Builders of hydraulic power units for presses, lifting tables and small machine tools need a pump that stops wasting power. Their fixed pumps send full flow over a relief valve whenever the machine pauses, which heats the oil and calls for a cooler. They ask for a variable displacement axial piston pump that delivers only the flow the machine calls for, up to a pressure that the fitter sets. It runs two shifts on mineral oil at up to 80 °C, beside people. An electric motor drives it, or on some units a small engine.

We make 3,000 a year. We are a hydraulics machine shop that buys its raw parts. No single tool may cost more than €20,000, and one fitter closes each pump alone at a bench.

| Subject | Target or limit |
|---|---|
| Flow at 1,500 rpm | at least 36 l/min |
| Highest speed | 2,500 rpm |
| Delivery pressure | 250 bar continuous, 315 bar peaks |
| Pressure setting | anywhere from 60 to 250 bar |
| Delivery pressure above load signal | adjustable, 14 to 20 bar |
| Noise at 1 m, 1,500 rpm | 75 dB(A) at most |
| Room behind the mounting face | 230 long, 260 wide, 240 mm high |
| Dry mass | 25 kg at most, for one person to lift |
| Works cost | €480 at most |
| Mounting | ISO 3019-2: pilot 100 x 9 mm, two M12 bolts 140 mm apart, at 45° |
| Shaft | 22 mm, key 6 x 6 x 32, end 46 mm before the mounting face |
| Main ports, SAE J518 code 61 | delivery 1 inch on top, suction 1 1/4 inch below |
| Small ports | drain M18 x 1.5, load signal M14 x 1.5 |
| Pressure in the drain line | 2 bar at most |

---

**What the flow and pressure ask for**

36 l/min at 1,500 rpm is 24 cc a turn with no leakage. I take 28 cc, which sweeps 42 l/min and leaves 6 l/min for leakage and wear. The pressure parts are laid out for 280 bar continuous, so that the top setting is not the limit of the pump. At 280 bar the shaft takes 28.1 cc x 28 MPa / 2π = 125 N m, and at the 315 bar peak 141 N m.

**Tilt the plate, not the barrel**

A bent-axis pump varies its flow by swinging the barrel. Its ports, 62 mm behind the pivot, would travel about 26 mm at 25 degrees while sealing 250 bar. With a tilting plate the barrel stays on the shaft's axis, and delivery oil crosses only one flat running face.

Nine 14.5 mm pistons stand on a 60 mm circle. At 17.5 degrees they stroke 60 x tan 17.5° = 18.9 mm, and 9 x 165 mm² x 18.9 mm gives 28.1 cc. Seven pistons would need 16.4 mm bores for the same flow, and their geometric flow ripple is 2.5% against 1.5%. The noise limit decides for nine.

**Carrying 27 kN on a plate that must swing**

At 315 bar each piston pushes with 5.2 kN. Five under pressure load the plate with 5 x 5.2 / cos 17.5° = 27 kN. Trunnions in roller bearings would stand outside the slippers and leave the plate to bend between them. I make the plate a cradle with two 40 mm radius journals directly behind the slippers. They lie in PTFE-lined steel shells 17 mm wide.

The pressure side is the upper half, so the upper shell takes about 21 kN of this. The two pistons that set the tilt add some 4 kN, which makes 37 MPa on some 40 x 17 mm. The passing slippers feed a groove in that journal through a 1 mm jet, which relieves the shell.

**Slippers that float and stay down**

Each piston ends in a socket closed over the ball of a bronze slipper. Oil passes through both to a 9.5 mm pocket in the sole. Pocket and land together carry about 154 of the piston's 165 mm², so about nine tenths of the load rides on oil.

On the suction side the slippers must be pulled. One spring in the barrel, about 560 N, presses the barrel onto the valve plate. Through three pins, a ball and a retainer plate it also presses the slippers onto the cradle. A piston with its slipper weighs about 65 g and pulls with some 42 N at 2,500 rpm.

**Keeping the shaft straight**

The tilted plate also pushes the pistons sideways, with 8.2 kN in all at the peak. The barrel's spline sits at the pivot, where this force acts, so the barrel is not tipped off the valve plate. Between its tapered roller bearings the shaft then bends with about 260 N m, or 130 MPa in the 27.5 mm neck. The 22 mm end, less keyway and end hole, sees about 120 MPa in torsion. Case-hardened 16MnCr5 gives the spline and seal track a hard skin. Fatigue at the notches of keyway and spline, with an engine's torque pulses, is still to be worked out.

**Quiet changeover**

A cylinder that opens suddenly to 250 bar knocks. In the bronze valve plate a V notch lets each cylinder fill from dead centre until the first pressure slot opens 16 degrees later. The suction notch opens 7 degrees before dead centre. For about 5 degrees the last pressure slot is still open too. I accept that small leak so that the cylinder is not starved.

**Tilting at standby pressure**

When the machine rests, the pump must go to zero flow with only 14 bar at its outlet. A spring strong enough to hold full tilt at 250 bar would forbid that. I use a light spring, 230 to 350 N, and a 12 mm bias piston that is always fed with outlet pressure. A 24 mm control piston works against them on an equal 57 mm arm. At 14 bar it pushes with 633 N against 350 + 158 N.

**Two spools in one side valve**

One 6 mm spool lifts at the set pressure, the other when delivery exceeds the load signal by the margin. Either can feed the control piston. The pressure spring gives about 98 N/mm. On 28.3 mm² of spool, one 1.5 mm turn of the screw is 52 bar.

Behind the port block the valve would reach 181 + 61 = 242 mm, over the 230 mm limit. On the side it fits, with both adjusters pointing up within a fitter's reach.

Behind the margin screw stands the load signal's pressure. O-rings under lock nut and cap alone would spray oil at a fitter who slackens them under load. So each screw pushes on a follower that has its own O-ring in the spring housing's bore. At 280 bar the oil lifts the margin screw's follower with 2.7 kN. The follower is too wide for the screw's thread, and the ledge there takes this at about 215 MPa, or 240 at 315 bar. Even with the screw out, the follower should stay in and hold the oil, but the ledge is only 0.4 mm wide, and its strength must be worked out first.

The pressure screw needs an inward stop at 280 bar. From 250 to 280 bar it travels only 0.9 mm, and a spring that is 1 mm longer would shift a fixed stop by 35 bar. So the screw's own cap is the stop, set on each pump. With 280 bar on the gauge and the lock nut tight, the cap is run down on the nut and fixed to the screw with thread lock. From then on the cap turns the screw, and can't go further in.

**Iron cases from cheap tools**

A die-cast aluminium case would be lighter, but its die costs far more than €20,000. Aluminium also grows faster than the steel shaft: over the 134 mm from the front bearing's seat to the joint and 60 K, by about 0.09 mm. That would use up a preload of 0 to 0.05 mm. The 25 kg limit leaves room for iron.

The housing is GJL-300, sand cast round a core. The port block and valve body are GJS-600, also sand cast, as they hold full pressure. They need draft, 2.5 mm of stock on machined faces and straight drillings that tools can reach. Four M12 screws close the case.

**Turned parts, and what is bought**

Most other pieces are turned, and the steel running parts are then hardened or nitrided and ground. To hold the works cost, the barrel is steel with pressed-in bronze bushes, not solid bronze. One slipper serves all eleven places, nine on pistons and two on the tilting pistons. The control and bias guides share one thread and hexagon. Bearings, shaft seal, retaining rings, O-rings, screws, plugs, pins and key are standard parts.

**One fitter, one bench**

1. The front bearing, shells, shaft, seal and cradle go into the housing.
2. The barrel is built aside with bushes, spring, pins, ball, retainer and pistons, and slid onto the spline. The shim and the rear bearing's cone follow.
3. The port block gets the rear bearing's cup, guides, valve plate, bias spring and tilting pistons. The bias rod is already 11 mm into its guide while its spring is still free, so the spring is compressed only as the case closes.
4. The case is closed on its O-ring.
5. The valve is built aside and screwed on, and the key is put in. The pressure screw's cap comes last, on the test stand.

**Check against the brief**

- Flow: 42 l/min swept. 36 l/min delivered is to be tested.
- 2,500 rpm: I aimed at 3,000, and either speed is to be tested, above all that the slippers stay down.
- 250 bar, 315 bar peaks: the pressure walls and their fatigue must be worked out, then proved by a pressure and endurance test.
- Two shifts at 80 °C: the bearings' life isn't worked out. The buyer must name the hours and loads; if it falls short, larger bearings are needed.
- Pressure setting: met by calculation, about 40 to 280 bar.
- Margin: met by calculation, 10 to 24 bar. Full destroke at 14 bar has about 125 N in hand, but only 57 N with 2 bar in the case, before friction and spilled oil. It is to be tested; if it fails, the bias spring must be softer.
- Noise: to be tested.
- Room: met, at 204 long, 234 wide and 212 mm high. The pressure screw's cap rises with the screw, to 219 mm at the lowest setting.
- Mass: met. I aimed at 18 kg and the pieces come to about 19; that is the price of iron.
- Cost: not costed. Before release, quotes must cover the pieces and, against the €20,000 limit, each casting pattern. Sand castings, the shared slipper, the bushed barrel and standard bearings serve it.
- Mounting, shaft and ports: met, made to the given sizes.
- Drain line: 2 bar is within the 5 bar rating of the pressure-type shaft seal.

Weak spots, which stay open:

- The pressure screw's inward stop is held by thread lock. Whoever forces the cap off can set the screw above 280 bar. It must be set against a gauge, and the host needs a relief valve, which the buyer has yet to confirm.
- Each adjusting screw has one seal, its follower's O-ring. When that wears, oil weeps out along the thread, where it shows, and the ring must be replaced. Whether it can spray at 280 bar is to be tested; if so, a second seal must be added. The margin is still set with the load signal vented.
- The signal port has no bleed, so the machine's own valve must vent it. The buyer is to be asked whether it does; if not, the pump needs a bleed.
- At 250 bar the key presses on the coupling with 10.2 kN / (26 x 2.5 mm) = 157 MPa, and at 315 bar with 197 MPa. That calls for a steel hub, which the buyer must agree to.

design.py (build123d, millimetres) builds the pieces and their assembly, and ends with product, the parts list, where each made piece names the folder of its shop programs. Part 1 of 2:

FILE: design.py
"""Variable displacement axial piston pump, 28 cc, 280 bar, with pressure and load-sensing control."""
from math import acos, cos, degrees, radians, sin, sqrt, tan

from build123d import *


# Stations along the shaft, from the mounting face
AXIS_HEIGHT = 80
PIVOT_X = 72
SEAM_X = 140
PORT_X = 31  # ports and control valve, from the seam
DRAFT, STOCK = 1.5, 2.5  # of the castings

# Housing; outlines are quarters (y, z), those of the pads (x, y)
PILOT_D, PILOT_L = 100, 9  # ISO 3019-2, 100 A2
BOLT_SPAN, BOLT_SLOT, EAR_ANGLE = 140, 14, 45
BOLT_SEAT_D, BOLT_SEAT_X = 25, 12  # spot faces for M12 washers, behind the ears
FLANGE_T, FLANGE_HALF, EAR_CORNER, FLANGE_WAIST = 15, 64, (62.5, 52), 40.5
BODY_FRONT = [(58, 0), (57.3, 26), (36.5, 38), (23, 62)]
BODY_REAR = [(84, 0), (83.2, 28), (38.5, 38.5), (32, 67)]  # the valleys leave a socket 13 of radius at the bolts
ROOM_FRONT = [(53, 0), (52.5, 20), (33, 33), (23, 55)]
ROOM_REAR = [(78, 0), (77.5, 23), (33.5, 33.5), (27, 60)]
BODY_FLARE, BODY_END = [(85.5, 0), (84.6, 33), (51, 49), (39, 73)], SEAM_X - 6
NOSE_SWELL = (0, 0.24, 0.48, 0.72, 0.91, 0.99, 1)
BODY_NOSE, ROOM_NOSE = (10, 48), (18, 50)
JOINT_OUTLINE, JOINT_T = [(86, 0), (85, 35), (47, 75)], 12
MOUTH = [(74.5, 0), (74, 17), (24, 54)]
PAD_X, PAD_Z, PAD_OUTLINE = 68, (78, -74), [(36, 0), (36, 8), (20, 22)]
PAD_HOLLOW = [(31, 0), (31, 6), (18, 17)]
DRAIN_X, DRAIN_R, DRAIN_SEAT_D, DRAIN_M, DRAIN_ANGLES = 95, 83, 31, 18, (135, 315)  # ISO 9974, M18 x 1.5
DRAIN_THREAD, DRAIN_WALL, DRAIN_HOLLOW_D = 15, 20, 34  # the bosses are cored out from within
CASE_SCREWS = [(y, z) for y in (-52, 52) for z in (-52, 52)]
CASE_M, CASE_THREAD, CASE_DRILL = 12, 21, 25
DOWELS, DOWEL_D, DOWEL_SLIP_D, DOWEL_DEPTH, PIN_GRIP = [(-70, 41), (70, 41)], 6, 6.05, 9, 0.02
SEAL_D, SEAL_X, SEAL_W = 40, -4, 7
SEAL_STOP_D, TRACK_D, TRACK_END = 38, 24.9, 4  # the front cone passes over the lip's track without touching it
GROOVE_D, GROOVE_W, CIRCLIP_T = 42.5, 1.85, 1.75  # DIN 472, 40, here and in the barrel

# Bearings: bore, outside, width, cup width (ISO 355)
FRONT_BEARING, FRONT_BEARING_X = (25, 47, 15, 11.5), 6
REAR_BEARING, REAR_BEARING_X = (20, 42, 15, 12), 149
FRONT_CUP_SEAT, REAR_CUP_SEAT = FRONT_BEARING[1] - 0.03, REAR_BEARING[1] - 0.03  # P7
SEAT_D = FRONT_BEARING[0] + 0.015  # m5
JOURNAL_D = REAR_BEARING[0] - 0.01  # g6, hardened: the rear cone slides off by hand for the shim and the rotating group

# Shaft, with a DIN 6885 key
NOSE_D, NOSE_X, SHOULDER_X, TIP_D, TIP_L = 22, -46, -10, 19, 1.5
KEY_W, KEY_L, KEY_X, KEYWAY_DEPTH = 6, 32, -27, 3.5
END_M, END_THREAD, END_DRILL = 8, 16, 22
COLLAR_D, NECK_D, JOURNAL_X = 31, 27.5, 133  # under 4 minutes of slope in the bearings at 280 bar
MODULE, TEETH, PRESSURE_ANGLE, SPLINE_X, BACKLASH = 0.7, 42, 25, (58, 79), 0.2  # bears at the pivot, where the pistons' side load acts
SPLINE_D, SPLINE_ROOT_D, HUB_BORE, HUB_SPLINE_D = MODULE * (TEETH + 2), MODULE * (TEETH - 2.5), 28.1, 31.1

# Rotating group, along the shaft from the pivot: 9 x 14.5 mm x 18.9 mm of stroke = 28.1 cc
PISTONS, BORE_D, PITCH_R, TILT = 9, 14.5, 30, 17.5
PISTON_D, PISTON_L, OIL_D = BORE_D - 0.03, 43, 4
BUSH_SEAT_D, BUSH_GRIP = 16, 0.04  # H7/u6
BALL_D, SOCKET_D, SOCKET_RIM = 11, 11.06, 2.3
SOLE, SOLE_D, SOLE_T, SOLE_POCKET_D, SLIPPER_NECK_D, SLIPPER_COLLAR_D, SLIPPER_OIL_D = 13, 19.5, 3.5, 9.5, 7.5, 12, 1.6
FILM = 0.02
RETAINER_D, RETAINER_T, RETAINER_HOLE_D, RETAINER_PITCH_R = 83, 2.9, 15.2, 30.7
BARREL_D, BARREL_FACE, BARREL_END, BORE_DEPTH, HUB_D, HUB_FACE = 84, 8, 62, 46, 39, -4
DOME_R, DOME_FRONT, SKIRT_BORE = 22, -15, HUB_D + 0.6  # the ball's skirt reaches over the hub, so that it bears the retainer's whole seat at full tilt
PIN_D, PIN_L, PIN_R, PIN_HOLE_D, WASHER_T = 2.5, 24, 17.4, 2.6, 2
FLOAT = 1.5  # that the barrel spring takes up, either way
DOME_BACK = HUB_FACE - FLOAT
WASHER_Z = DOME_BACK + PIN_L
POCKET_D, POCKET_FLOOR, GROOVE_Z = 40, WASHER_Z - FLOAT, 57.5
KIDNEY_R, KIDNEY_W, BARREL_KIDNEY = 29, 6, 14
PLATE_D, PLATE_T, LAND, PLATE_GROOVE_W, PLATE_RELIEF, PLATE_VENTS = 82, 6, (24.5, 33.5), 3, 0.6, 6  # oil on either land carries 90% of the clamping force at most
SUCTION_SLOT, PRESSURE_SLOTS = (202, 137), [(35 + 29 * k, 8) for k in range(5)]  # start and sweep, from +y; they open 3 and 16 degrees after dead centre
NOTCH_TIP, NOTCH_LEAD, NOTCH_DEPTH = 13, 7, 1.6  # until then a cylinder breathes through a V notch only; the suction side's opens ahead of dead centre, by the lead
NOTCHES = [(NOTCH_TIP, PRESSURE_SLOTS[0][0]), (180 + NOTCH_TIP - NOTCH_LEAD, SUCTION_SLOT[0])]
PLATE_PIN_R, PLATE_PIN_D, PLATE_PIN_DEPTH = 38, 4, 7

# Cradle and tilting pistons
JOURNAL_R, JOURNAL_Z, RIB_R, SHELL_T, SHELL_W, SHELL_ANGLE, SHELL_MIDDLE = 40, (24, 41.5), 42.5, 3.8, 17, 62, 8
CRADLE_OUTLINE, CRADLE_BACK = [(70, 0), (70, 11), (36, 24), (23, 41.5)], [(69, 0), (69, 10), (24, 23), (18, 40.7)]
ARM_T, OPENING_R, OPENING_SHIFT = 9, 19.5, (0.9, 11)  # at the face and at the back: it passes over the spline at full tilt
SHELL_Z, SHELL_SUNK, LINING = 32.8, 0.8, 0.03  # the screws' heads lie this far under the running face
RELIEF_W, RELIEF_DEPTH, RELIEF_ANGLE, RELIEF_R = 4, 0.6, 24, 8  # the slippers feed this groove in the pressure side's journal as they pass
RELIEF_WAY_D, RELIEF_JET_D, JET_L = 3, 1, 2
ARM_Y, GUIDE_M, GUIDE_HEX, GUIDE_COLLAR, GUIDE_THREAD, FEED_D = 57, 20, 27, 6, 18, 5
CONTROL_D, CONTROL_BORE, CONTROL_FLOOR, CONTROL_L, CONTROL_GUIDE_L, SPILL_D, SPILL_AT = 28, 24, 11, 44, 32, 2, 18.5
THROTTLE_D, BLEED_D, BLEED_WAY_D = 1.8, 0.7, 2.5  # orifices that damp the control piston: in its feed, and from there to the case
BIAS_D, BIAS_L, BIAS_SEAT, BIAS_STOP, BIAS_GUIDE_D, BIAS_SPRING_D = 12, 76, 9, 13, 19, 26  # the rod is 11 in its guide while the spring is still free
BIAS_GROOVES, BALANCE_W, BALANCE_DEPTH = (46, 56, 66), 0.6, 0.3  # pressure-balancing grooves, as on the spools

# Port block; SAE J518 code 61 ports: bore, bolt pitch along and across the shaft, depth of the bore
BLOCK_T, SCREW_SEAT, BOSS_HALF = 20, 17, 39
WAIST = [(41, -8), (54, -16), (54, -48), (70, -60), (70, 62), (50, 48), (50, 15), (41, 9)]  # (x, z)
PRESSURE_PORT, PRESSURE_BOSS = (24, 26.2, 52.4, 62), (52, 62)  # 1 inch
SUCTION_PORT, SUCTION_BOSS = (32, 30.2, 58.7, 20), (58, 64)  # 1 1/4 inch
PORT_M, PORT_THREAD, PORT_DRILL = 10, 17, 22
PRESSURE_SPAN = (PRESSURE_SLOTS[0][0], sum(PRESSURE_SLOTS[-1]) - PRESSURE_SLOTS[0][0])
GALLERIES = [(SUCTION_SLOT, 0, 14), (PRESSURE_SPAN, 0, 23), ((60, 60), 23, 29)]  # slot, from and to depth
INLET_FLARE = [(-66, PORT_X, 13.5, 13.5), (-61, PORT_X, 17.5, 17.5), (-40, 29.5, 19, 25), (-26, 29.5, 19, 25)]  # cored: z, middle and half axes of its sections
INLET_R, INLET_W, INLET_ARC, INLET_X = 34, 17, (228, 312), (7, 24)  # the cored kidney behind the suction gallery
RING_PATH, RING_CORD, RING_GROOVE = [(78.5, 0), (78.5, 19), (26, 58.5)], 2.5, (3, 2)
VALVE_Y, BIAS_PLUG_Y, RISER_D, RISER_END = -87, 72, 8, -15
RIBS = [(VALVE_Y - STOCK - 1.5, -63, 54, 33), (-67, -30, PORT_X + 8, 28), (30, BIAS_PLUG_Y + 3, PORT_X + 8, 16)]  # from y, to y, height, half width

# Control valve: heights from the shaft's axis, bores from the valve's face
VALVE_SCREWS, VALVE_M, LUG_R, LUG_H = [(x, z) for x in (-16, 16) for z in (-20, 20)], 6, 7, 22
WEB_HALF, RIB_HALF, VALVE_DEPTH, VALVE_TOP = 10, 6, 59.5, 73
FEED_Z, CONTROL_Z, LINK_Z, TANK_Z, WAY_D, WAY_SEAT = -12, 0, 10, 20, 4.5, (8, 1.15)
FEED_SLANT, ROOM_DRAIN_D, ROOM_DRAIN_Y = 10, 4, -25.5  # the pressure spring's room drains into the tank way
SIGNAL_Y, SIGNAL_Z, SIGNAL_M, SIGNAL_THREAD, SIGNAL_BOSS_D, SIGNAL_HALF = -44, 50, 14, 19, 25, 22  # ISO 9974, M14 x 1.5
SPOOL_BORE, SPOOL_D, SPOOL_NECK_D, SPOOL_STEM, SPOOL_BALL = 6, 5.98, 4, 23.5, 33  # the seat swivels on the ball end
METER, METER_GAP, UNDERLAP, SPOOL_STROKE = WAY_D / 2 + 0.1, 0.75, 1, 2  # the metering land is split, so that oil stands all round it
SPOOL_LANDS, SPOOL_GROOVES = [(-20.5, -17.5), (-METER, -METER_GAP), (METER_GAP, METER), (13.5, 16.5), (25, 31)], (-19, 15, 26.5, 28, 29.5)
DAMPER_D, DAMPER_Z, DAMPER_WAY_D = 0.6, -15.5, 1.5  # outlet pressure reaches the spool's end through this orifice only
SEAT_T, SEAT_CONE_D, FOLLOWER_T, SPIGOT_L, PLUG_M, PLUG_SEAT_D = 2.5, 5, 6, 3, 8, 14
ADJUSTER_M, ADJUSTER_L, NUT_HEX, NUT_T, CAP_L, CAP_THREAD = 10, 35, 19, 7, 28, 20.5
FINE = 1.5  # pitch of the port, guide and spring housing threads


class Pressure:
    """The stage that limits the pressure: 40 to 280 bar, 52 bar a turn; it stands at 280. Its housing is tightened to 60 N m."""
    y, meter, barrel_d, barrel_z = -17, CONTROL_Z, 31, 22
    m, hexagon, head, bore, skirt_d, seat_d = 24, 27, 24, 17.5, 22, 21
    ring = (14, 2)  # the follower's O-ring: bore and cord
    wire, spring_d, coils, free, fitted = 3.4, 17, 5.5, 45.9, 39
    turns = (0, 4.5)  # of the screw, outward


class Flow:
    """The stage that holds the load-sensing margin: 10 to 24 bar, 3 bar a turn; it stands at 16. Its housing is tightened to 45 N m.
    It is set at standby, with the signal port vented, so that no pressure loads the screw."""
    y, meter, barrel_d, barrel_z = -47, LINK_Z, 28, 32
    m, hexagon, head, bore, skirt_d, seat_d = 18, 21, 12, 11, 15.6, 15
    ring = (8.1, 1.6)
    wire, spring_d, coils, free, fitted = 1.2, 9.5, 6.5, 28, 21
    turns = (-2.5, 2)


STAGES = (Pressure, Flow)
for s in STAGES:
    s.rest = s.meter - UNDERLAP
    s.end = s.rest - SPOOL_STEM - PLUG_M
    s.seat = s.rest + SPOOL_BALL + SPOOL_NECK_D / sqrt(2) - SEAT_CONE_D / 2
    s.floor = s.rest + SPOOL_LANDS[-1][1]
    s.follower = s.seat + SEAT_T + s.fitted
    s.top = VALVE_TOP + s.head
BORE_MOUTH_D, BORE_MOUTH = 8, 0.2  # lead-ins of the spool bores


def polar(r, angle):
    return r * cos(radians(angle)), r * sin(radians(angle))


def across_corners(flats):
    return flats / cos(radians(30))


def outline(quarter, corner):
    """A quarter outline mirrored both ways, with round corners."""
    half = quarter + [(-u, v) for u, v in quarter[::-1]]
    with BuildSketch() as sketch:
        Polygon(*half, *[(u, -v) for u, v in half[::-1] if v], align=None)
        fillet([v for v in sketch.vertices() if abs(v.Y) > 1], corner)
    return sketch.sketch


def half_section(*runs):
    """A lathe section through points (diameter, z); a third number is the radius of the arc that leads there."""
    points = [p for run in runs for p in run]
    with BuildSketch(Plane.XZ) as sketch:
        with BuildLine():
            for a, b in zip(points, points[1:] + points[:1]):
                ends = (a[0] / 2, a[1]), (b[0] / 2, b[1])
                RadiusArc(*ends, -b[2]) if len(b) > 2 else Line(*ends)
        make_face()
    return sketch.sketch


def solid_section(profile):
    return half_section([(0, profile[0][1])] * (profile[0][0] > 0), profile, [(0, profile[-1][1])] * (profile[-1][0] > 0))


def kidneys(slots):
    with BuildSketch() as sketch:
        for start, sweep in slots:
            SlotArc(Edge.make_circle(KIDNEY_R, start_angle=start, end_angle=start + sweep), KIDNEY_W)
    return sketch.sketch


def spline(outside, root, play):
    """The involute spline's section; play is added to the thickness of each tooth."""
    pitch_r = MODULE * TEETH / 2
    base_r = pitch_r * cos(radians(PRESSURE_ANGLE))
    roll = lambda r: acos(min(base_r / r, 1))
    involute = lambda r: degrees(tan(roll(r)) - roll(r))
    half = lambda r: 90 / TEETH + degrees(play / 2 / pitch_r) + involute(pitch_r) - involute(r)
    radii, step = (root / 2, pitch_r, outside / 2), 360 / TEETH
    with BuildSketch() as sketch:
        with BuildLine():
            for a in (k * step for k in range(TEETH)):
                up, down = ([polar(r, a + side * half(r)) for r in radii] for side in (-1, 1))
                ThreePointArc(*up)
                ThreePointArc(up[2], polar(radii[2], a), down[2])
                ThreePointArc(*down)
                ThreePointArc(down[0], polar(radii[0], a + step / 2), polar(radii[0], a + step - half(radii[0])))
        make_face()
    return sketch.sketch


def drilled(d, depth):
    """A blind hole with the drill's point, down from z = 0."""
    return Solid.revolve(solid_section([(0, -depth - 0.18 * d), (d, -depth), (d, 0)]).face(), 360, Axis.Z)


def tapped(m, pitch, thread, depth):
    return drilled(m - pitch, depth) + Solid.make_cylinder(m / 2, thread, Plane.XY.offset(-thread))


def facing(origin, normal):
    return Plane(origin, z_dir=normal).location


# Castings

def draft_face(origin, normal, pull):
    """Trims the piece in hand to a face that falls away from the parting on both sides."""
    for k in (1, -1):
        split(bisect_by=Plane(origin, z_dir=Vector(normal) + Vector(pull) * k * tan(radians(DRAFT))), keep=Keep.BOTTOM)


def spot_face(d):
    return Solid.make_cylinder(d / 2, 3)


def swelling(front, rear, nose, end, corner):
    """The case's cross-shaped section, swelling from the flange and running on to the joint."""
    step = (nose[1] - nose[0]) / (len(NOSE_SWELL) - 1)
    with BuildPart() as body:
        for k, t in enumerate(NOSE_SWELL):
            with BuildSketch(Plane.YZ.offset(nose[0] + k * step)):
                add(outline([(a + t * (c - a), b + t * (d - b)) for (a, b), (c, d) in zip(front, rear)], corner))
        loft()
        extrude(body.faces().sort_by(Axis.X)[-1], end - nose[1])
    return body.part


def pad(z, quarter):
    with BuildPart() as boss:
        with BuildSketch(Plane((PAD_X, 0, z), x_dir=(1, 0, 0), z_dir=(0, 0, -z))):
            add(outline(quarter, 6))
        extrude(amount=16, taper=-22)
        fillet(boss.faces().sort_by(Axis.Z)[-(z > 0)].edges(), 3)
    return boss.part


def drain_face(angle):
    return Plane((DRAIN_X, *polar(DRAIN_R, angle)), x_dir=(1, 0, 0), z_dir=(0, *polar(1, angle)))


def drain_boss(angle):
    face = drain_face(angle).offset(0.5)
    with BuildPart() as boss:
        with BuildSketch(face), Locations((30, 0)):
            SlotCenterToCenter(60, DRAIN_SEAT_D + 4)
        with BuildSketch(face.offset(-30)), Locations((32, -5.5)):
            SlotCenterToCenter(52, 88)
        loft()
        fillet(boss.faces().sort_by(Axis(face.origin, face.z_dir))[-1].edges(), 2)
        split(bisect_by=Plane.YZ.offset(BODY_END), keep=Keep.BOTTOM)
    return boss.part


def screw_boss():
    y, z = CASE_SCREWS[-1]
    with BuildPart() as boss:
        for x, r, drop in ((SEAM_X - 34, 6, 9), (SEAM_X - 24, 11, 0), (BODY_END, 11, 0)):
            with BuildSketch(Plane.YZ.offset(x)) as section:
                Polygon((y + r + 1, 28), (y + r, z + r - drop), (y - 26, z + r - drop), (y - 26, 28), align=None)
                fillet(section.vertices().group_by(Axis.Y)[-1].sort_by(Axis.X)[-1], r)
        loft(ruled=True)
    return boss.part


def cast_flange(sketch, x, thickness, corner):
    """A flange that grows from its machined face at x, with a round edge and draft on its back."""
    way = 1 if thickness > 0 else -1
    with BuildPart() as plate:
        extrude(Plane.YZ.offset(x) * sketch, abs(thickness), dir=(way, 0, 0))
        fillet(plate.faces().sort_by(Axis.X)[-(way > 0)].edges(), corner)
        draft_face((x + thickness - way / 10, 0, 0), (way, 0, 0), (0, 0, 1))
    return plate.part


def flange_outline():
    (u, v), w = EAR_CORNER, FLANGE_WAIST
    with BuildSketch() as shape:
        with BuildLine():
            for k in (1, -1):
                Polyline((k * FLANGE_HALF, 0), (k * u, k * v), (k * v, k * u), (0, k * FLANGE_HALF))
                ThreePointArc((0, k * FLANGE_HALF), (-k * w, k * w), (-k * FLANGE_HALF, 0))
        make_face()
        fillet(shape.vertices(), 8)
    return shape.sketch


def housing_outside():
    with BuildPart() as case:
        add(swelling(BODY_FRONT, BODY_REAR, BODY_NOSE, BODY_END, 7))
        for boss in (*map(drain_boss, DRAIN_ANGLES), screw_boss(), screw_boss().rotate(Axis.X, 180)):
            add(boss)
            fillet([e for e in case.edges(Select.NEW) if e.center().X < BODY_END - 0.1], 5)
        for z in PAD_Z:
            add(pad(z, PAD_OUTLINE))
            fillet(case.edges(Select.NEW), 3)
        for x, quarter in ((SEAM_X - JOINT_T - 8, [(y - 1, max(z - 1, 0)) for y, z in BODY_REAR]), (SEAM_X - JOINT_T + 4, BODY_FLARE)):
            with BuildSketch(Plane.YZ.offset(x)):
                add(outline(quarter, 7))
        loft()
        with BuildSketch(Plane.YZ.offset(1)):
            Circle(PILOT_D / 2 + 6)
        extrude(amount=BODY_NOSE[1] - 8, taper=6)
        add([cast_flange(flange_outline(), 0, FLANGE_T, 3), cast_flange(outline(JOINT_OUTLINE, 12), SEAM_X, -JOINT_T - 1, 5)])
    return case.part


def housing_room():
    """What the core leaves hollow: the case, narrowed at its mouth, round two pedestals for the cradle."""
    with BuildPart() as room:
        add(swelling(ROOM_FRONT, ROOM_REAR, ROOM_NOSE, SEAM_X - JOINT_T, 6))
        add([pad(z * 0.91, PAD_HOLLOW) for z in PAD_Z])
        for angle in DRAIN_ANGLES:
            with BuildSketch(drain_face(angle).offset(-DRAIN_WALL)):
                Circle(DRAIN_HOLLOW_D / 2)
            extrude(amount=-24, taper=-20)
        with BuildSketch(Plane.YZ.offset(SEAM_X - JOINT_T)):
            add(outline(MOUTH, 8))
        extrude(amount=JOINT_T + 4)
        with BuildSketch(Plane.YZ.offset(ROOM_NOSE[0] - 1)), Locations((-4, SHELL_Z + 0.5), (-4, -SHELL_Z - 0.5)):
            RectangleRounded(45, SHELL_W - 1, 3)
        extrude(amount=24, taper=DRAFT, mode=Mode.SUBTRACT)
    return room.part


def shell_seat(z):
    return facing((PIVOT_X - JOURNAL_R, 0, z), (1, 0, 0))


def make_housing():
    with BuildPart() as housing:
        add(housing_outside())
        revolve(solid_section([(PILOT_D - 2, -PILOT_L), (PILOT_D, 1 - PILOT_L), (PILOT_D, 1)]).moved(Plane.YZ.location), Axis.X)
        add(housing_room(), mode=Mode.SUBTRACT)
        groove = SEAL_X - GROOVE_W
        bore = [(SEAL_D + 2, -PILOT_L), (SEAL_D, 1 - PILOT_L), (SEAL_D, groove), (GROOVE_D, groove), (GROOVE_D, SEAL_X), (SEAL_D, SEAL_X),
                (SEAL_D, SEAL_X + SEAL_W), (SEAL_STOP_D, SEAL_X + SEAL_W), (SEAL_STOP_D, FRONT_BEARING_X), (FRONT_CUP_SEAT, FRONT_BEARING_X), (FRONT_CUP_SEAT, ROOM_NOSE[0] + 1)]
        revolve(solid_section(bore).moved(Plane.YZ.location), Axis.X, mode=Mode.SUBTRACT)
        for x, width in ((0, BOLT_SLOT), (BOLT_SEAT_X, BOLT_SEAT_D)):
            with BuildSketch(Plane.YZ.offset(x)), PolarLocations(BOLT_SPAN / 2 + 10, 2, EAR_ANGLE):
                SlotCenterToCenter(20, width)
            extrude(amount=FLANGE_T - x, mode=Mode.SUBTRACT)
        with Locations((PIVOT_X, 0, SHELL_Z), (PIVOT_X, 0, -SHELL_Z)):
            Cylinder(JOURNAL_R + SHELL_T, SHELL_W + 1, 80, rotation=(0, 0, 141), align=(Align.NONE, Align.NONE, Align.CENTER), mode=Mode.SUBTRACT)
        with Locations(shell_seat(SHELL_Z), shell_seat(-SHELL_Z)):
            add(tapped(3, 0.5, 12, 14), mode=Mode.SUBTRACT)
        with Locations(*map(drain_face, DRAIN_ANGLES)):
            add(spot_face(DRAIN_SEAT_D), mode=Mode.SUBTRACT)
            add(tapped(DRAIN_M, FINE, DRAIN_THREAD, DRAIN_WALL + 2), mode=Mode.SUBTRACT)
        with Locations(Plane.YZ.offset(SEAM_X)):
            with Locations(*CASE_SCREWS):
                add(tapped(CASE_M, 1.75, CASE_THREAD, CASE_DRILL), mode=Mode.SUBTRACT)
            with Locations(*DOWELS):
                add(drilled(DOWEL_SLIP_D, DOWEL_DEPTH - 2), mode=Mode.SUBTRACT)
    return housing.part


def port_block_casting():
    foot, pull = Plane.YZ.offset(-STOCK), (1, 0, 0)
    with BuildPart() as block:
        with BuildSketch(foot):
            add(outline(JOINT_OUTLINE, 12))
        extrude(amount=BLOCK_T + STOCK, taper=DRAFT)
        fillet(block.faces().sort_by(Axis.X)[-1].edges(), 3)
        for (corner, crown), side in ((PRESSURE_BOSS, 1), (SUCTION_BOSS, -1)):
            with BuildPart(mode=Mode.PRIVATE) as boss:
                with BuildSketch() as plan:
                    with BuildLine():
                        y = BOSS_HALF - (corner + STOCK) * tan(radians(DRAFT))
                        Polyline((corner, y), (-STOCK, BOSS_HALF), (-STOCK, -BOSS_HALF), (corner, -y))
                        ThreePointArc((corner, -y), (crown, 0), (corner, y))
                    make_face()
                    fillet(plan.vertices().group_by(Axis.X)[-1], 7)
                extrude(amount=side * (AXIS_HEIGHT + 2 * STOCK))
                draft_face((-STOCK, 0, side * (AXIS_HEIGHT + STOCK + 1.5)), (0, 0, side), pull)
                with BuildSketch(Plane.XZ) as waist:
                    Polygon(*WAIST, align=None)
                    fillet([v for v in waist.vertices() if v.X < 60], 5)
                extrude(amount=BOSS_HALF, both=True, mode=Mode.SUBTRACT)
            add(boss)
        fillet([e for e in block.edges() if abs(e.center().X - BLOCK_T) < 0.01 and abs(e.center().Y) < BOSS_HALF], 3)
        for y0, y1, height, half in RIBS:
            with BuildPart(mode=Mode.PRIVATE) as rib:
                with BuildSketch(Plane.XZ.offset(-y1 - 1)) as section:
                    narrow = half - height * tan(radians(DRAFT))
                    Polygon((-STOCK, -half), (height, -narrow), (height, narrow), (-STOCK, half), align=None)
                    fillet(section.vertices().group_by(Axis.X)[-1], 6)
                extrude(amount=y1 - y0 + 2)
                draft_face((-STOCK, y0, 0), (0, -1, 0), pull)
                draft_face((-STOCK, y1, 0), (0, 1, 0), pull)
            add(rib)
            fillet([e for e in block.edges(Select.NEW) if e.center().X > 0], 2)
    return block.part


def inlet():
    """The cored suction passage, which flares from the port into a kidney behind the valve plate."""
    with BuildPart() as kidney:
        with BuildSketch(Plane.YZ.offset(INLET_X[0])):
            SlotArc(Edge.make_circle(INLET_R, start_angle=INLET_ARC[0], end_angle=INLET_ARC[1]), INLET_W)
        extrude(amount=INLET_X[1] - INLET_X[0])
        fillet(kidney.edges().filter_by(Plane.YZ), 3)
    with BuildPart() as passage:
        for z, x, along, across in [(-AXIS_HEIGHT - 2 * STOCK, *INLET_FLARE[0][1:]), *INLET_FLARE]:
            with BuildSketch(Plane.XY.offset(z)), Locations((x, 0)):
                Ellipse(along, across)
        loft(ruled=True)
        fillet(passage.faces().sort_by(Axis.Z)[-1].edges(), 4)
        add(kidney)
    return passage.part


def port_bolts(port):
    return [(PORT_X + i * port[1] / 2, k * port[2] / 2) for i in (-1, 1) for k in (-1, 1)]


def ring_groove():
    with BuildSketch() as groove:
        add(offset(outline(RING_PATH, 14), RING_GROOVE[0] / 2, mode=Mode.PRIVATE))
        add(offset(outline(RING_PATH, 14), -RING_GROOVE[0] / 2, mode=Mode.PRIVATE), mode=Mode.SUBTRACT)
    return groove.sketch


CUP_DEPTH, SHAFT_ROOM = REAR_BEARING_X - SEAM_X, (36, 12)
FACE_WAYS = [(-ARM_Y, CONTROL_Z), (ARM_Y, CONTROL_Z), (-ARM_Y, TANK_Z)]
PAD_WAYS = [(FEED_Z, -VALVE_Y), (CONTROL_Z, -VALVE_Y - ARM_Y), (TANK_Z, -VALVE_Y - ARM_Y)]


def make_port_block():
    inward = lambda *places: [facing((0, y, z), (-1, 0, 0)) for y, z in places]
    with BuildPart() as block:
        add(port_block_casting())
        with Locations((0, VALVE_Y, 0)):  # joint, valve pad and both ports are faced
            Box(100, 200, 2 * AXIS_HEIGHT, align=(Align.MIN, Align.MIN, Align.CENTER), mode=Mode.INTERSECT)
        add(inlet(), mode=Mode.SUBTRACT)
        for sketch, depth in ((ring_groove(), RING_GROOVE[1]), *[(kidneys([slot]), depth) for slot, _, depth in GALLERIES]):
            extrude(Plane.YZ * sketch, depth, dir=(1, 0, 0), mode=Mode.SUBTRACT)
        with Locations(inward((0, 0))):
            CounterBoreHole(SHAFT_ROOM[0] / 2, REAR_CUP_SEAT / 2, CUP_DEPTH, SHAFT_ROOM[1])
        with Locations(Plane.YZ.offset(BLOCK_T)), Locations(*CASE_SCREWS):
            CounterBoreHole(6.75, 10, BLOCK_T - SCREW_SEAT, BLOCK_T)
        with Locations(inward(*DOWELS)):
            add(drilled(DOWEL_D - PIN_GRIP, DOWEL_DEPTH), mode=Mode.SUBTRACT)
        with Locations(inward((0, PLATE_PIN_R))):
            add(drilled(PLATE_PIN_D - PIN_GRIP, PLATE_PIN_DEPTH), mode=Mode.SUBTRACT)
        with Locations(inward(*FACE_WAYS[:2])):
            add(tapped(GUIDE_M, FINE, GUIDE_THREAD + 2.5, GUIDE_THREAD + 5), mode=Mode.SUBTRACT)
        with Locations(inward(*FACE_WAYS)):
            add(drilled(FEED_D, PORT_X + 2), mode=Mode.SUBTRACT)
        for port, side in ((PRESSURE_PORT, 1), (SUCTION_PORT, -1)):
            with Locations(facing((PORT_X, 0, side * AXIS_HEIGHT), (0, 0, side))):
                Hole(port[0] / 2, port[3])
            with Locations([facing((x, y, side * AXIS_HEIGHT), (0, 0, side)) for x, y in port_bolts(port)]):
                add(tapped(PORT_M, 1.5, PORT_THREAD, PORT_DRILL), mode=Mode.SUBTRACT)
        with Locations((PORT_X, 0, AXIS_HEIGHT)):
            add(drilled(RISER_D, AXIS_HEIGHT - RISER_END), mode=Mode.SUBTRACT)
        for z, depth in PAD_WAYS:
            with Locations(facing((PORT_X, VALVE_Y, z), (0, -1, 0))):
                add(drilled(WAY_D, depth), mode=Mode.SUBTRACT)
        with Locations([facing((PORT_X + x, VALVE_Y, z), (0, -1, 0)) for x, z in VALVE_SCREWS]):
            add(tapped(VALVE_M, 1, 15, 18), mode=Mode.SUBTRACT)
        with Locations(facing((PORT_X, BIAS_PLUG_Y, 0), (0, 1, 0))):
            add([spot_face(PLUG_SEAT_D), drilled(WAY_D, BIAS_PLUG_Y), tapped(PLUG_M, 1, 9.5, 11)], mode=Mode.SUBTRACT)
    return block.part


def valve_casting():
    up, pull, top = (Align.CENTER, Align.CENTER, Align.MIN), (1, 0, 0), VALVE_TOP + 2 * STOCK
    with BuildPart() as body:
        with BuildSketch(Plane.XY.offset(Flow.end - 3)) as web:
            flank = [(RIB_HALF, 0.2 - VALVE_DEPTH), (WEB_HALF, 4 - VALVE_DEPTH), (WEB_HALF, -12)]
            Polygon(*[(-x, y) for x, y in flank[::-1]], (0, -VALVE_DEPTH), *flank, align=None)
            fillet([v for v in web.vertices() if v.Y < -12 and abs(v.X) > 1], 3)
        extrude(amount=Flow.barrel_z + 11 - Flow.end)
        draft_face((0, 0, Flow.end - 1.8), (0, 0, -1), pull)
        with Locations((0, (Pressure.y + Flow.y) / 2, Flow.barrel_z)):
            Box(2 * WEB_HALF, Pressure.y - Flow.y, top - Flow.barrel_z, align=up)
        with Locations((0, Pressure.y, Pressure.end - 2)):
            Cylinder(WEB_HALF - 0.5, Flow.end - Pressure.end + 2, align=up)
        for s in STAGES:
            barrel = solid_section([(16, s.barrel_z), (s.barrel_d, s.barrel_z + 6), (s.barrel_d, top)])
            revolve(Pos(0, s.y) * barrel, Axis((0, s.y, 0), (0, 0, 1)))
        with BuildPart(mode=Mode.PRIVATE) as foot:
            with BuildSketch(Plane.XZ.offset(-STOCK)):
                x, z = VALVE_SCREWS[-1]
                add(outline([(x - 3, 0), (x - 3, z - 12), (x + LUG_R, z - 4), (x + LUG_R, z + LUG_R - 0.5), (3, z + LUG_R)], 5))
            extrude(amount=LUG_H + STOCK + 3)
            draft_face((0, -LUG_H - 2.2, 0), (0, -1, 0), pull)
        add(foot)
        for y, d, reach in ((SIGNAL_Y, SIGNAL_BOSS_D, SIGNAL_HALF + 2), (-11, 18, SIGNAL_HALF - 1)):
            with BuildSketch(Plane.YZ), Locations((y, SIGNAL_Z)):
                Circle(d / 2)
            extrude(amount=reach, both=True, taper=DRAFT)
            fillet([e for e in body.edges() if abs(abs(e.center().X) - reach) < 0.01 and e.center().Z > Flow.barrel_z], 1.5)
        for origin, normal in (((0, STOCK - 0.1, 0), (0, 1, 0)), ((0, 0, VALVE_TOP + STOCK), (0, 0, 1)), ((0, 0, Pressure.end - 1.8), (0, 0, -1))):
            draft_face(origin, normal, pull)
    return body.part


PORT_NECK, NECK_SEAT, LEAD_IN = 2.8, 0.5, 0.4  # an O-ring in the neck of the thread
VALVE_WAYS = [*[(s.meter, 5 - s.y) for s in STAGES], (TANK_Z, -Flow.y)]  # metered ways cross the bore, and balance the spool
FEED_L, WAY_MOUTHS = -Flow.y / cos(radians(FEED_SLANT)), (FEED_Z, CONTROL_Z, LINK_Z, TANK_Z)


def make_valve_body():
    with BuildPart() as body:
        add(valve_casting())
        with Locations((0, 0, VALVE_TOP)):  # foot and top are faced
            Box(100, 100, 150, align=(Align.CENTER, Align.MAX, Align.MAX), mode=Mode.INTERSECT)
        for s in STAGES:
            with Locations((0, s.y, VALVE_TOP)):
                CounterBoreHole((s.m - FINE) / 2, s.m / 2, 16, VALVE_TOP - s.floor)
                CounterBoreHole(SPOOL_BORE / 2, (s.m + NECK_SEAT) / 2, PORT_NECK)
                CounterSinkHole(s.m / 2, (s.m + NECK_SEAT) / 2 + LEAD_IN, PORT_NECK, 90)
                add(drilled(BORE_MOUTH_D, VALVE_TOP - s.floor + BORE_MOUTH), mode=Mode.SUBTRACT)
            with Locations(facing((0, s.y, s.end), (0, 0, -1))):
                add([spot_face(PLUG_SEAT_D), tapped(PLUG_M, 1, 9.5, 11)], mode=Mode.SUBTRACT)
        for z, depth in VALVE_WAYS:
            with Locations(facing((0, 0, z), (0, 1, 0))):
                add(drilled(WAY_D, depth), mode=Mode.SUBTRACT)
        with Locations(facing((0, 0, FEED_Z), (0, *polar(1, -FEED_SLANT)))):
            add(drilled(WAY_D, FEED_L), mode=Mode.SUBTRACT)
        with Locations([facing((0, 0, z), (0, 1, 0)) for z in WAY_MOUTHS]):
            Hole(WAY_SEAT[0] / 2, WAY_SEAT[1])
        with Locations((0, ROOM_DRAIN_Y, Pressure.floor)):
            add(drilled(ROOM_DRAIN_D, Pressure.floor - TANK_Z), mode=Mode.SUBTRACT)
        with Locations([facing((x, -LUG_H, z), (0, -1, 0)) for x, z in VALVE_SCREWS]):
            add(spot_face(11), mode=Mode.SUBTRACT)
            Hole(3.3, LUG_H)
        with Locations([facing((k * SIGNAL_HALF, SIGNAL_Y, SIGNAL_Z), (k, 0, 0)) for k in (1, -1)]):
            add([spot_face(SIGNAL_BOSS_D + 1), tapped(SIGNAL_M, FINE, SIGNAL_THREAD, SIGNAL_HALF)], mode=Mode.SUBTRACT)
    return body.part


CRADLE_FACE = -SOLE - FILM


def cradle_casting():
    reach = CRADLE_OUTLINE[0][0]
    with BuildPart() as cradle:
        for x, quarter in ((CRADLE_FACE, CRADLE_OUTLINE), (-RIB_R - 0.5, CRADLE_BACK)):
            with BuildSketch(Plane.YZ.offset(x)):
                add(outline(quarter, 6))
        loft()
        with BuildSketch():
            with BuildLine():
                x, y = polar(RIB_R, 148)
                Polyline((x, y), (-SOLE - ARM_T, reach), (0, reach), (0, -reach), (-SOLE - ARM_T, -reach), (x, -y))
                ThreePointArc((x, -y), (-RIB_R, 0), (x, y))
            make_face()
        extrude(amount=JOURNAL_Z[1], both=True, mode=Mode.INTERSECT)
        for x, shift, r in ((CRADLE_FACE, OPENING_SHIFT[0], OPENING_R), (-RIB_R - 1, OPENING_SHIFT[1], OPENING_R + 1)):
            with BuildSketch(Plane.YZ.offset(x)), Locations((shift / 2, 0)):
                SlotCenterToCenter(shift, 2 * r)
        loft(mode=Mode.SUBTRACT)
    return cradle.part


def make_cradle():
    with BuildPart() as cradle:
        add(cradle_casting())
        for side in (1, -1):
            with BuildSketch(Plane.XY.offset(side * JOURNAL_Z[0])):
                Circle(2 * JOURNAL_R)
                Circle(JOURNAL_R, mode=Mode.SUBTRACT)
            extrude(amount=side * JOURNAL_Z[0], mode=Mode.SUBTRACT)
        with BuildSketch(Plane.XY.offset(SHELL_Z)):
            SlotArc(Edge.make_circle(JOURNAL_R + RELIEF_R - RELIEF_DEPTH, start_angle=180 - RELIEF_ANGLE / 2, end_angle=180 + RELIEF_ANGLE / 2), 2 * RELIEF_R)
        extrude(amount=RELIEF_W / 2, both=True, mode=Mode.SUBTRACT)
        with Locations(facing((-JOURNAL_R, 0, SHELL_Z), (-1, 0, 0))):
            add([drilled(RELIEF_WAY_D, JOURNAL_R - SOLE - JET_L), drilled(RELIEF_JET_D, JOURNAL_R)], mode=Mode.SUBTRACT)
    return cradle.part


SHELL_HEAD_D = 6.72  # ISO 10642, M3
SHELL_SINK_D = SHELL_HEAD_D + 2 * SHELL_SUNK


def make_shell():
    with BuildPart() as shell:
        with BuildSketch(Plane.XZ), Locations((JOURNAL_R + (SHELL_T + LINING) / 2, 0)):
            Rectangle(SHELL_T - LINING, SHELL_W)
        revolve(axis=Axis.Z, revolution_arc=SHELL_ANGLE)
        with Locations(Rot(0, 0, SHELL_ANGLE / 2 - SHELL_MIDDLE) * facing((JOURNAL_R, 0, 0), (-1, 0, 0))):
            CounterSinkHole(1.7, SHELL_SINK_D / 2, SHELL_T + 1, 90)
    return shell.part


# Turned pieces: sections are (diameter, z)

def turned(outside, inside=None, flats=None):
    """A piece turned from round bar, or from hexagon bar of these flats."""
    with BuildPart() as piece:
        revolve(half_section(outside, inside) if inside else solid_section(outside), Axis.Z)
        if flats:
            with BuildSketch():
                RegularPolygon(flats / 2, 6, major_radius=False)
            extrude(amount=100, both=True, mode=Mode.INTERSECT)
    return piece.part


COLLAR_X = FRONT_BEARING_X + FRONT_BEARING[2]
SHAFT = [(TIP_D - 1, NOSE_X), (TIP_D, NOSE_X + 0.5), (TIP_D, NOSE_X + TIP_L), (NOSE_D - 1, NOSE_X + TIP_L), (NOSE_D, NOSE_X + TIP_L + 0.5), (NOSE_D, SHOULDER_X),
         (TRACK_D - 1.4, SHOULDER_X), (TRACK_D, SHOULDER_X + 2), (TRACK_D, TRACK_END), (SEAT_D, TRACK_END + 1), (SEAT_D, COLLAR_X),
         (COLLAR_D, COLLAR_X), (COLLAR_D, COLLAR_X + 4), (NECK_D, COLLAR_X + 9), (NECK_D, SPLINE_X[0] - 3), (SPLINE_D, SPLINE_X[0]), (SPLINE_D, SPLINE_X[1]),
         (NECK_D, SPLINE_X[1] + 3), (NECK_D, JOURNAL_X), (JOURNAL_D, JOURNAL_X), (JOURNAL_D, REAR_BEARING_X), (JOURNAL_D - 2, REAR_BEARING_X + 1)]


def make_shaft():
    with BuildPart() as shaft:
        add(turned(SHAFT))
        with BuildSketch(Plane.XY.offset(SPLINE_X[0] - 4)):
            Circle(SPLINE_D)
            add(spline(SPLINE_D + 0.2, SPLINE_ROOT_D, -BACKLASH / 2), mode=Mode.SUBTRACT)
        extrude(amount=SPLINE_X[1] - SPLINE_X[0] + 8, mode=Mode.SUBTRACT)
        with BuildSketch(Plane.ZX.offset(NOSE_D / 2)), Locations((KEY_X, 0)):
            SlotOverall(KEY_L, KEY_W)
        extrude(amount=-KEYWAY_DEPTH, mode=Mode.SUBTRACT)
        with Locations(facing((0, 0, NOSE_X), (0, 0, -1))):
            add(tapped(END_M, 1.25, END_THREAD, END_DRILL), mode=Mode.SUBTRACT)
            CounterSinkHole(3, END_M / 2 + 1.5, 5, 90)
    return shaft.part


def hub_spline():
    return spline(HUB_SPLINE_D, HUB_BORE, BACKLASH / 2)


BARREL = [(HUB_D - 1, HUB_FACE), (HUB_D, HUB_FACE + 0.5), (HUB_D, BARREL_FACE), (BARREL_D - 2, BARREL_FACE), (BARREL_D, BARREL_FACE + 1),
          (BARREL_D, BARREL_END - 1), (BARREL_D - 2, BARREL_END)]
BARREL_INSIDE = [(POCKET_D, BARREL_END), (POCKET_D, POCKET_FLOOR), (HUB_BORE, POCKET_FLOOR), (HUB_BORE, HUB_FACE)]
CYLINDERS = [90 + 360 / PISTONS * k for k in range(PISTONS)]
PINS = [polar(PIN_R, 30 + 120 * k) for k in range(3)]  # between the cylinders, and behind teeth of the hub
BARREL_PORTS = [(a - BARREL_KIDNEY / 2, BARREL_KIDNEY) for a in CYLINDERS]


def make_barrel():
    with BuildPart() as barrel:
        add(turned(BARREL, BARREL_INSIDE))
        with Locations((0, 0, GROOVE_Z + GROOVE_W / 2)):
            Cylinder(GROOVE_D / 2, GROOVE_W, mode=Mode.SUBTRACT)
        extrude(Pos(0, 0, HUB_FACE) * hub_spline(), POCKET_FLOOR - HUB_FACE, dir=(0, 0, 1), mode=Mode.SUBTRACT)
        with Locations([facing((*polar(PITCH_R, a), BARREL_FACE), (0, 0, -1)) for a in CYLINDERS]):
            CounterSinkHole(BUSH_SEAT_D / 2, BUSH_SEAT_D / 2 + 0.3, BORE_DEPTH, 90)
        extrude(Pos(0, 0, BARREL_END) * kidneys(BARREL_PORTS), BARREL_END - BARREL_FACE - BORE_DEPTH, dir=(0, 0, -1), mode=Mode.SUBTRACT)
        with Locations(*PINS):
            Cylinder(PIN_HOLE_D / 2, 2 * POCKET_FLOOR, mode=Mode.SUBTRACT)
    return barrel.part


BUSH_D = BUSH_SEAT_D + BUSH_GRIP
BUSH = [(BUSH_D, 0), (BUSH_D, BORE_DEPTH - 1.5), (BUSH_D - 0.5, BORE_DEPTH)]
BUSH_INSIDE = [(BORE_D, BORE_DEPTH), (BORE_D, 0.5), (BORE_D + 0.5, 0)]


def make_bush():
    """A cylinder's liner. Its bore is honed to this size once it is pressed into the barrel."""
    return turned(BUSH, BUSH_INSIDE)


def chord(r, z):
    return 2 * sqrt(r * r - z * z)


def land(d, z0, z1, grooves):
    """A sliding diameter from z0 to z1, with those of the balancing grooves that lie on it."""
    root, half = d - 2 * BALANCE_DEPTH, BALANCE_W / 2
    return [(d, z0), *[p for z in grooves if z0 < z < z1 for p in ((d, z - half), (root, z - half), (root, z + half), (d, z + half))], (d, z1)]


SOCKET_FLOOR = chord(SOCKET_D / 2, OIL_D / 2) / 2
SOCKET = [(OIL_D, SOCKET_FLOOR), (chord(SOCKET_D / 2, SOCKET_RIM), -SOCKET_RIM, -SOCKET_D / 2)]
RIM = [(SOCKET_D + 0.8, -SOCKET_RIM), (SOCKET_D + 2, 0), (PISTON_D, 3)]  # closed over the slipper's ball
PISTON = RIM + [(PISTON_D, PISTON_L - 0.5), (PISTON_D - 1, PISTON_L)]
CONTROL_PISTON = RIM + [(PISTON_D, 4), (CONTROL_D, 9), (CONTROL_D, CONTROL_L - 0.5), (CONTROL_D - 1, CONTROL_L)]
CONTROL_CUP = [(CONTROL_BORE + 1, CONTROL_L), (CONTROL_BORE, CONTROL_L - 0.5), (CONTROL_BORE, CONTROL_FLOOR), (OIL_D, CONTROL_FLOOR)]
BIAS_ROD_D = BIAS_D - 0.03
BIAS_PISTON = RIM + [(PISTON_D, BIAS_SEAT - 3), (BIAS_SPRING_D, BIAS_SEAT - 3), (BIAS_SPRING_D, BIAS_SEAT), (BIAS_GUIDE_D, BIAS_SEAT), (BIAS_GUIDE_D, BIAS_STOP),
                     *land(BIAS_ROD_D, BIAS_STOP, BIAS_L - 0.5, BIAS_GROOVES), (BIAS_ROD_D - 1, BIAS_L)]
OIL_POCKET = [(0, SOCKET_FLOOR + 2), (OIL_D, SOCKET_FLOOR + 1.3)]  # blind: outlet pressure would lift the slipper of so slim a piston off


def make_piston():
    return turned(PISTON, [(OIL_D, PISTON_L)] + SOCKET)


def make_control_piston():
    return turned(CONTROL_PISTON, CONTROL_CUP + SOCKET)


def make_bias_piston():
    return turned(BIAS_PISTON, [(0, BIAS_L)] + OIL_POCKET + SOCKET)


BALL_FOOT = BALL_D / 2 * sin(radians(45))
SLIPPER = [(SOLE_D - 0.4, -SOLE), (SOLE_D, 0.2 - SOLE), (SOLE_D, SOLE_T - SOLE), (SLIPPER_COLLAR_D, SOLE_T - SOLE), (SLIPPER_COLLAR_D, -6), (SLIPPER_NECK_D, -6),
           (SLIPPER_NECK_D, SLIPPER_NECK_D / 2 - 2 * BALL_FOOT), (2 * BALL_FOOT, -BALL_FOOT), (BALL_D, 0, BALL_D / 2),
           (OIL_D, chord(BALL_D / 2, OIL_D / 2) / 2, BALL_D / 2)]
SOLE_POCKET = 0.5


def make_slipper():
    return turned(SLIPPER, [(SLIPPER_OIL_D, SLIPPER[-1][1]), (SLIPPER_OIL_D, SOLE_POCKET - SOLE), (SOLE_POCKET_D, SOLE_POCKET - SOLE), (SOLE_POCKET_D, -SOLE)])


RETAINER_Z = (SOLE_T - SOLE + FILM, SOLE_T - SOLE + FILM + RETAINER_T)
RETAINER_SEAT = [(chord(DOME_R + FILM, RETAINER_Z[1]), RETAINER_Z[1]), (chord(DOME_R + FILM, RETAINER_Z[0]), RETAINER_Z[0], -DOME_R - FILM)]
DOME = [(chord(DOME_R, DOME_FRONT), DOME_FRONT), (2 * DOME_R, 0, DOME_R)]
DOME_INSIDE = [(SKIRT_BORE, 0), (SKIRT_BORE, DOME_BACK), (HUB_BORE, DOME_BACK), (HUB_BORE, DOME_FRONT)]


def make_retainer():
    with BuildPart() as plate:
        add(turned([(RETAINER_D, z) for z in RETAINER_Z], RETAINER_SEAT))
        with PolarLocations(RETAINER_PITCH_R, PISTONS, CYLINDERS[0]):
            Hole(RETAINER_HOLE_D / 2, SOLE)
    return plate.part


def make_retainer_ball():
    with BuildPart() as ball:
        add(turned(DOME, DOME_INSIDE))
        extrude(hub_spline(), -DOME_FRONT, dir=(0, 0, -1), mode=Mode.SUBTRACT)
    return ball.part


PLATE_BORE = REAR_BEARING[1] + 0.05
VALVE_PLATE = [(PLATE_D - 1, FILM - PLATE_T), (PLATE_D, 0.5 - PLATE_T), (PLATE_D, -0.5), (PLATE_D - 1, 0)]
PLATE_INSIDE = [(2 * LAND[0], 0), (2 * LAND[0], -PLATE_RELIEF), (PLATE_BORE + 0.6, -PLATE_RELIEF), (PLATE_BORE, -PLATE_RELIEF - 0.3),
                (PLATE_BORE, PLATE_RELIEF - PLATE_T), (2 * LAND[0], PLATE_RELIEF - PLATE_T), (2 * LAND[0], FILM - PLATE_T)]


def notch(tip, slot):
    """A 90 degree V that deepens from its tip on the running face to the middle of the slot's end."""
    a, b = (Vector(*polar(KIDNEY_R, angle), FILM - PLATE_T) for angle in (tip, slot))
    across, deep = (b - a).normalized().cross(Vector(0, 0, NOTCH_DEPTH)), Vector(0, 0, NOTCH_DEPTH)
    return Solid.make_loft([Vertex(*a), Wire.make_polygon([b + deep, b - deep + 2 * across, b - deep - 2 * across])])


def make_valve_plate():
    with BuildPart() as plate:
        add(turned(VALVE_PLATE, PLATE_INSIDE))
        extrude(kidneys([SUCTION_SLOT, *PRESSURE_SLOTS]), PLATE_T, dir=(0, 0, -1), mode=Mode.SUBTRACT)
        add([notch(*ends) for ends in NOTCHES], mode=Mode.SUBTRACT)
        with BuildSketch(Plane.XY.offset(-PLATE_T), Plane.XY.offset(-PLATE_RELIEF)):  # both faces are vented round their lands
            Circle(LAND[1] + PLATE_GROOVE_W)
            with PolarLocations(PLATE_D / 2, PLATE_VENTS):
                Rectangle(PLATE_D - 2 * LAND[1] - PLATE_GROOVE_W, PLATE_GROOVE_W)
            Circle(LAND[1], mode=Mode.SUBTRACT)
        extrude(amount=PLATE_RELIEF, mode=Mode.SUBTRACT)
        with Locations((0, PLATE_PIN_R)):
            Hole(PLATE_PIN_D / 2 + 0.1, PLATE_T)
    return plate.part


def collar(flats, z0, z1):
    """A hexagon's blank, with its corners broken at 30 degrees."""
    d = across_corners(flats) + 0.2
    rise = (d - flats + 1) / 2 * tan(radians(30))
    return [(flats - 1, z0), (d, z0 + rise), (d, z1 - rise), (flats - 1, z1)]


GUIDE_FOOT = collar(GUIDE_HEX, -GUIDE_COLLAR, 0) + [(GUIDE_M - 2.4, 0), (GUIDE_M - 2.4, 3), (GUIDE_M, 4.2), (GUIDE_M, GUIDE_THREAD - 1), (GUIDE_M - 2, GUIDE_THREAD)]
CONTROL_STEM_D, CONTROL_END, BIAS_END = CONTROL_BORE - 0.03, -GUIDE_COLLAR - CONTROL_GUIDE_L, PIVOT_X + BIAS_STOP - SEAM_X
CONTROL_GUIDE = [(CONTROL_STEM_D - 1, CONTROL_END), (CONTROL_STEM_D, CONTROL_END + 0.5), (CONTROL_STEM_D, -GUIDE_COLLAR)] + GUIDE_FOOT
BIAS_GUIDE = [(BIAS_GUIDE_D - 1, BIAS_END), (BIAS_GUIDE_D, BIAS_END + 0.5), (BIAS_GUIDE_D, -GUIDE_COLLAR)] + GUIDE_FOOT
BIAS_FLOOR = PIVOT_X + BIAS_L + 2 - SEAM_X
BLEED_WAY_L = (GUIDE_HEX - FEED_D) / 2 - JET_L


def make_control_guide():
    with BuildPart() as guide:
        add(turned(CONTROL_GUIDE, [(THROTTLE_D, GUIDE_THREAD), (THROTTLE_D, CONTROL_END)], GUIDE_HEX))
        with Locations(facing((0, 0, CONTROL_END), (0, 0, -1))):
            add(drilled(FEED_D, GUIDE_THREAD - 2 * JET_L - CONTROL_END), mode=Mode.SUBTRACT)
        with Locations(facing((0, GUIDE_HEX / 2, -GUIDE_COLLAR / 2), (0, 1, 0))):
            add([drilled(BLEED_WAY_D, BLEED_WAY_L), drilled(BLEED_D, GUIDE_HEX / 2)], mode=Mode.SUBTRACT)
        with Locations(facing((0, CONTROL_BORE / 2, -GUIDE_COLLAR - SPILL_AT), (0, 1, 0))):
            add(drilled(SPILL_D, CONTROL_BORE / 2), mode=Mode.SUBTRACT)
    return guide.part


def make_bias_guide():
    return turned(BIAS_GUIDE, [(FEED_D, GUIDE_THREAD), (FEED_D, BIAS_FLOOR), (BIAS_D, BIAS_FLOOR), (BIAS_D, BIAS_END + 0.5), (BIAS_D + 1, BIAS_END)], GUIDE_HEX)

SPOOL = [(SPOOL_NECK_D - 1, -SPOOL_STEM), (SPOOL_NECK_D, 0.5 - SPOOL_STEM),
         *[p for a, b in SPOOL_LANDS for p in ((SPOOL_NECK_D, a), *land(SPOOL_D, a, b, SPOOL_GROOVES), (SPOOL_NECK_D, b))],
         (SPOOL_NECK_D, SPOOL_BALL), (1.5, SPOOL_BALL + chord(SPOOL_NECK_D / 2, 0.75) / 2, SPOOL_NECK_D / 2)]
DAMPER_HOLES = [(DAMPER_Z, DAMPER_D, SPOOL_NECK_D / 2), (1.5 - SPOOL_STEM, 1.2, SPOOL_NECK_D + 1)]  # above and below the first land: z, diameter, depth


def make_spool():
    with BuildPart() as spool:
        add(turned(SPOOL))
        with Locations(facing((0, 0, -SPOOL_STEM), (0, 0, -1))):
            add(drilled(DAMPER_WAY_D, SPOOL_STEM + DAMPER_Z + 1), mode=Mode.SUBTRACT)
        for z, d, depth in DAMPER_HOLES:
            with Locations(facing((0, SPOOL_NECK_D / 2, z), (0, 1, 0))):
                Hole(d / 2, depth)
    return spool.part


def spring_plate(s, d, t):
    spigot = s.spring_d - 2 * s.wire - 0.5
    return [(d - 0.6, 0), (d, 0.3), (d, t), (spigot, t), (spigot, t + SPIGOT_L - 0.5), (spigot - 1, t + SPIGOT_L)]


def make_spring_seat(s):
    return turned(spring_plate(s, s.seat_d, SEAT_T), [(0, SEAT_T + SPIGOT_L), (0, SEAT_CONE_D / 2), (SEAT_CONE_D, 0)])


def make_follower(s):
    """A piston under the adjusting screw. Its O-ring keeps the spring room's oil from the screw, and it can't pass the screw's thread."""
    d, cord = s.bore - 0.04, s.ring[1]
    root, z0, z1 = s.bore - 1.64 * cord, FOLLOWER_T / 2 - 0.7 * cord, FOLLOWER_T / 2 + 0.7 * cord
    return turned([(d - 0.2, 0), (d, 0.1), (d, z0), (root, z0), (root, z1), (d, z1)] + spring_plate(s, d, FOLLOWER_T)[2:])


def spring_housing(s):
    """Outside and inside; the skirt's end stops the spring seat."""
    end, neck, roof = s.seat + SEAT_T + SPOOL_STROKE - VALVE_TOP, s.m - 2.4, s.head - 10
    outside = [(s.skirt_d - 0.6, end), (s.skirt_d, end + 0.3), (s.skirt_d, -14), (s.m, -12.8), (s.m, -PORT_NECK - 1.2), (neck, -PORT_NECK), (neck, 0)]
    return outside + [(s.hexagon - 0.2, 0)] + collar(s.hexagon, 0, s.head)[1:], [(ADJUSTER_M, s.head), (ADJUSTER_M, roof), (s.bore, roof), (s.bore, end + 3 * LEAD_IN), (s.bore + 2 * LEAD_IN, end)]


VENT_D, VENT_AT = 2.5, 3.5  # keeps the spring room open while the seat lies on its stop; its inner edge is rounded, as the follower's O-ring passes it
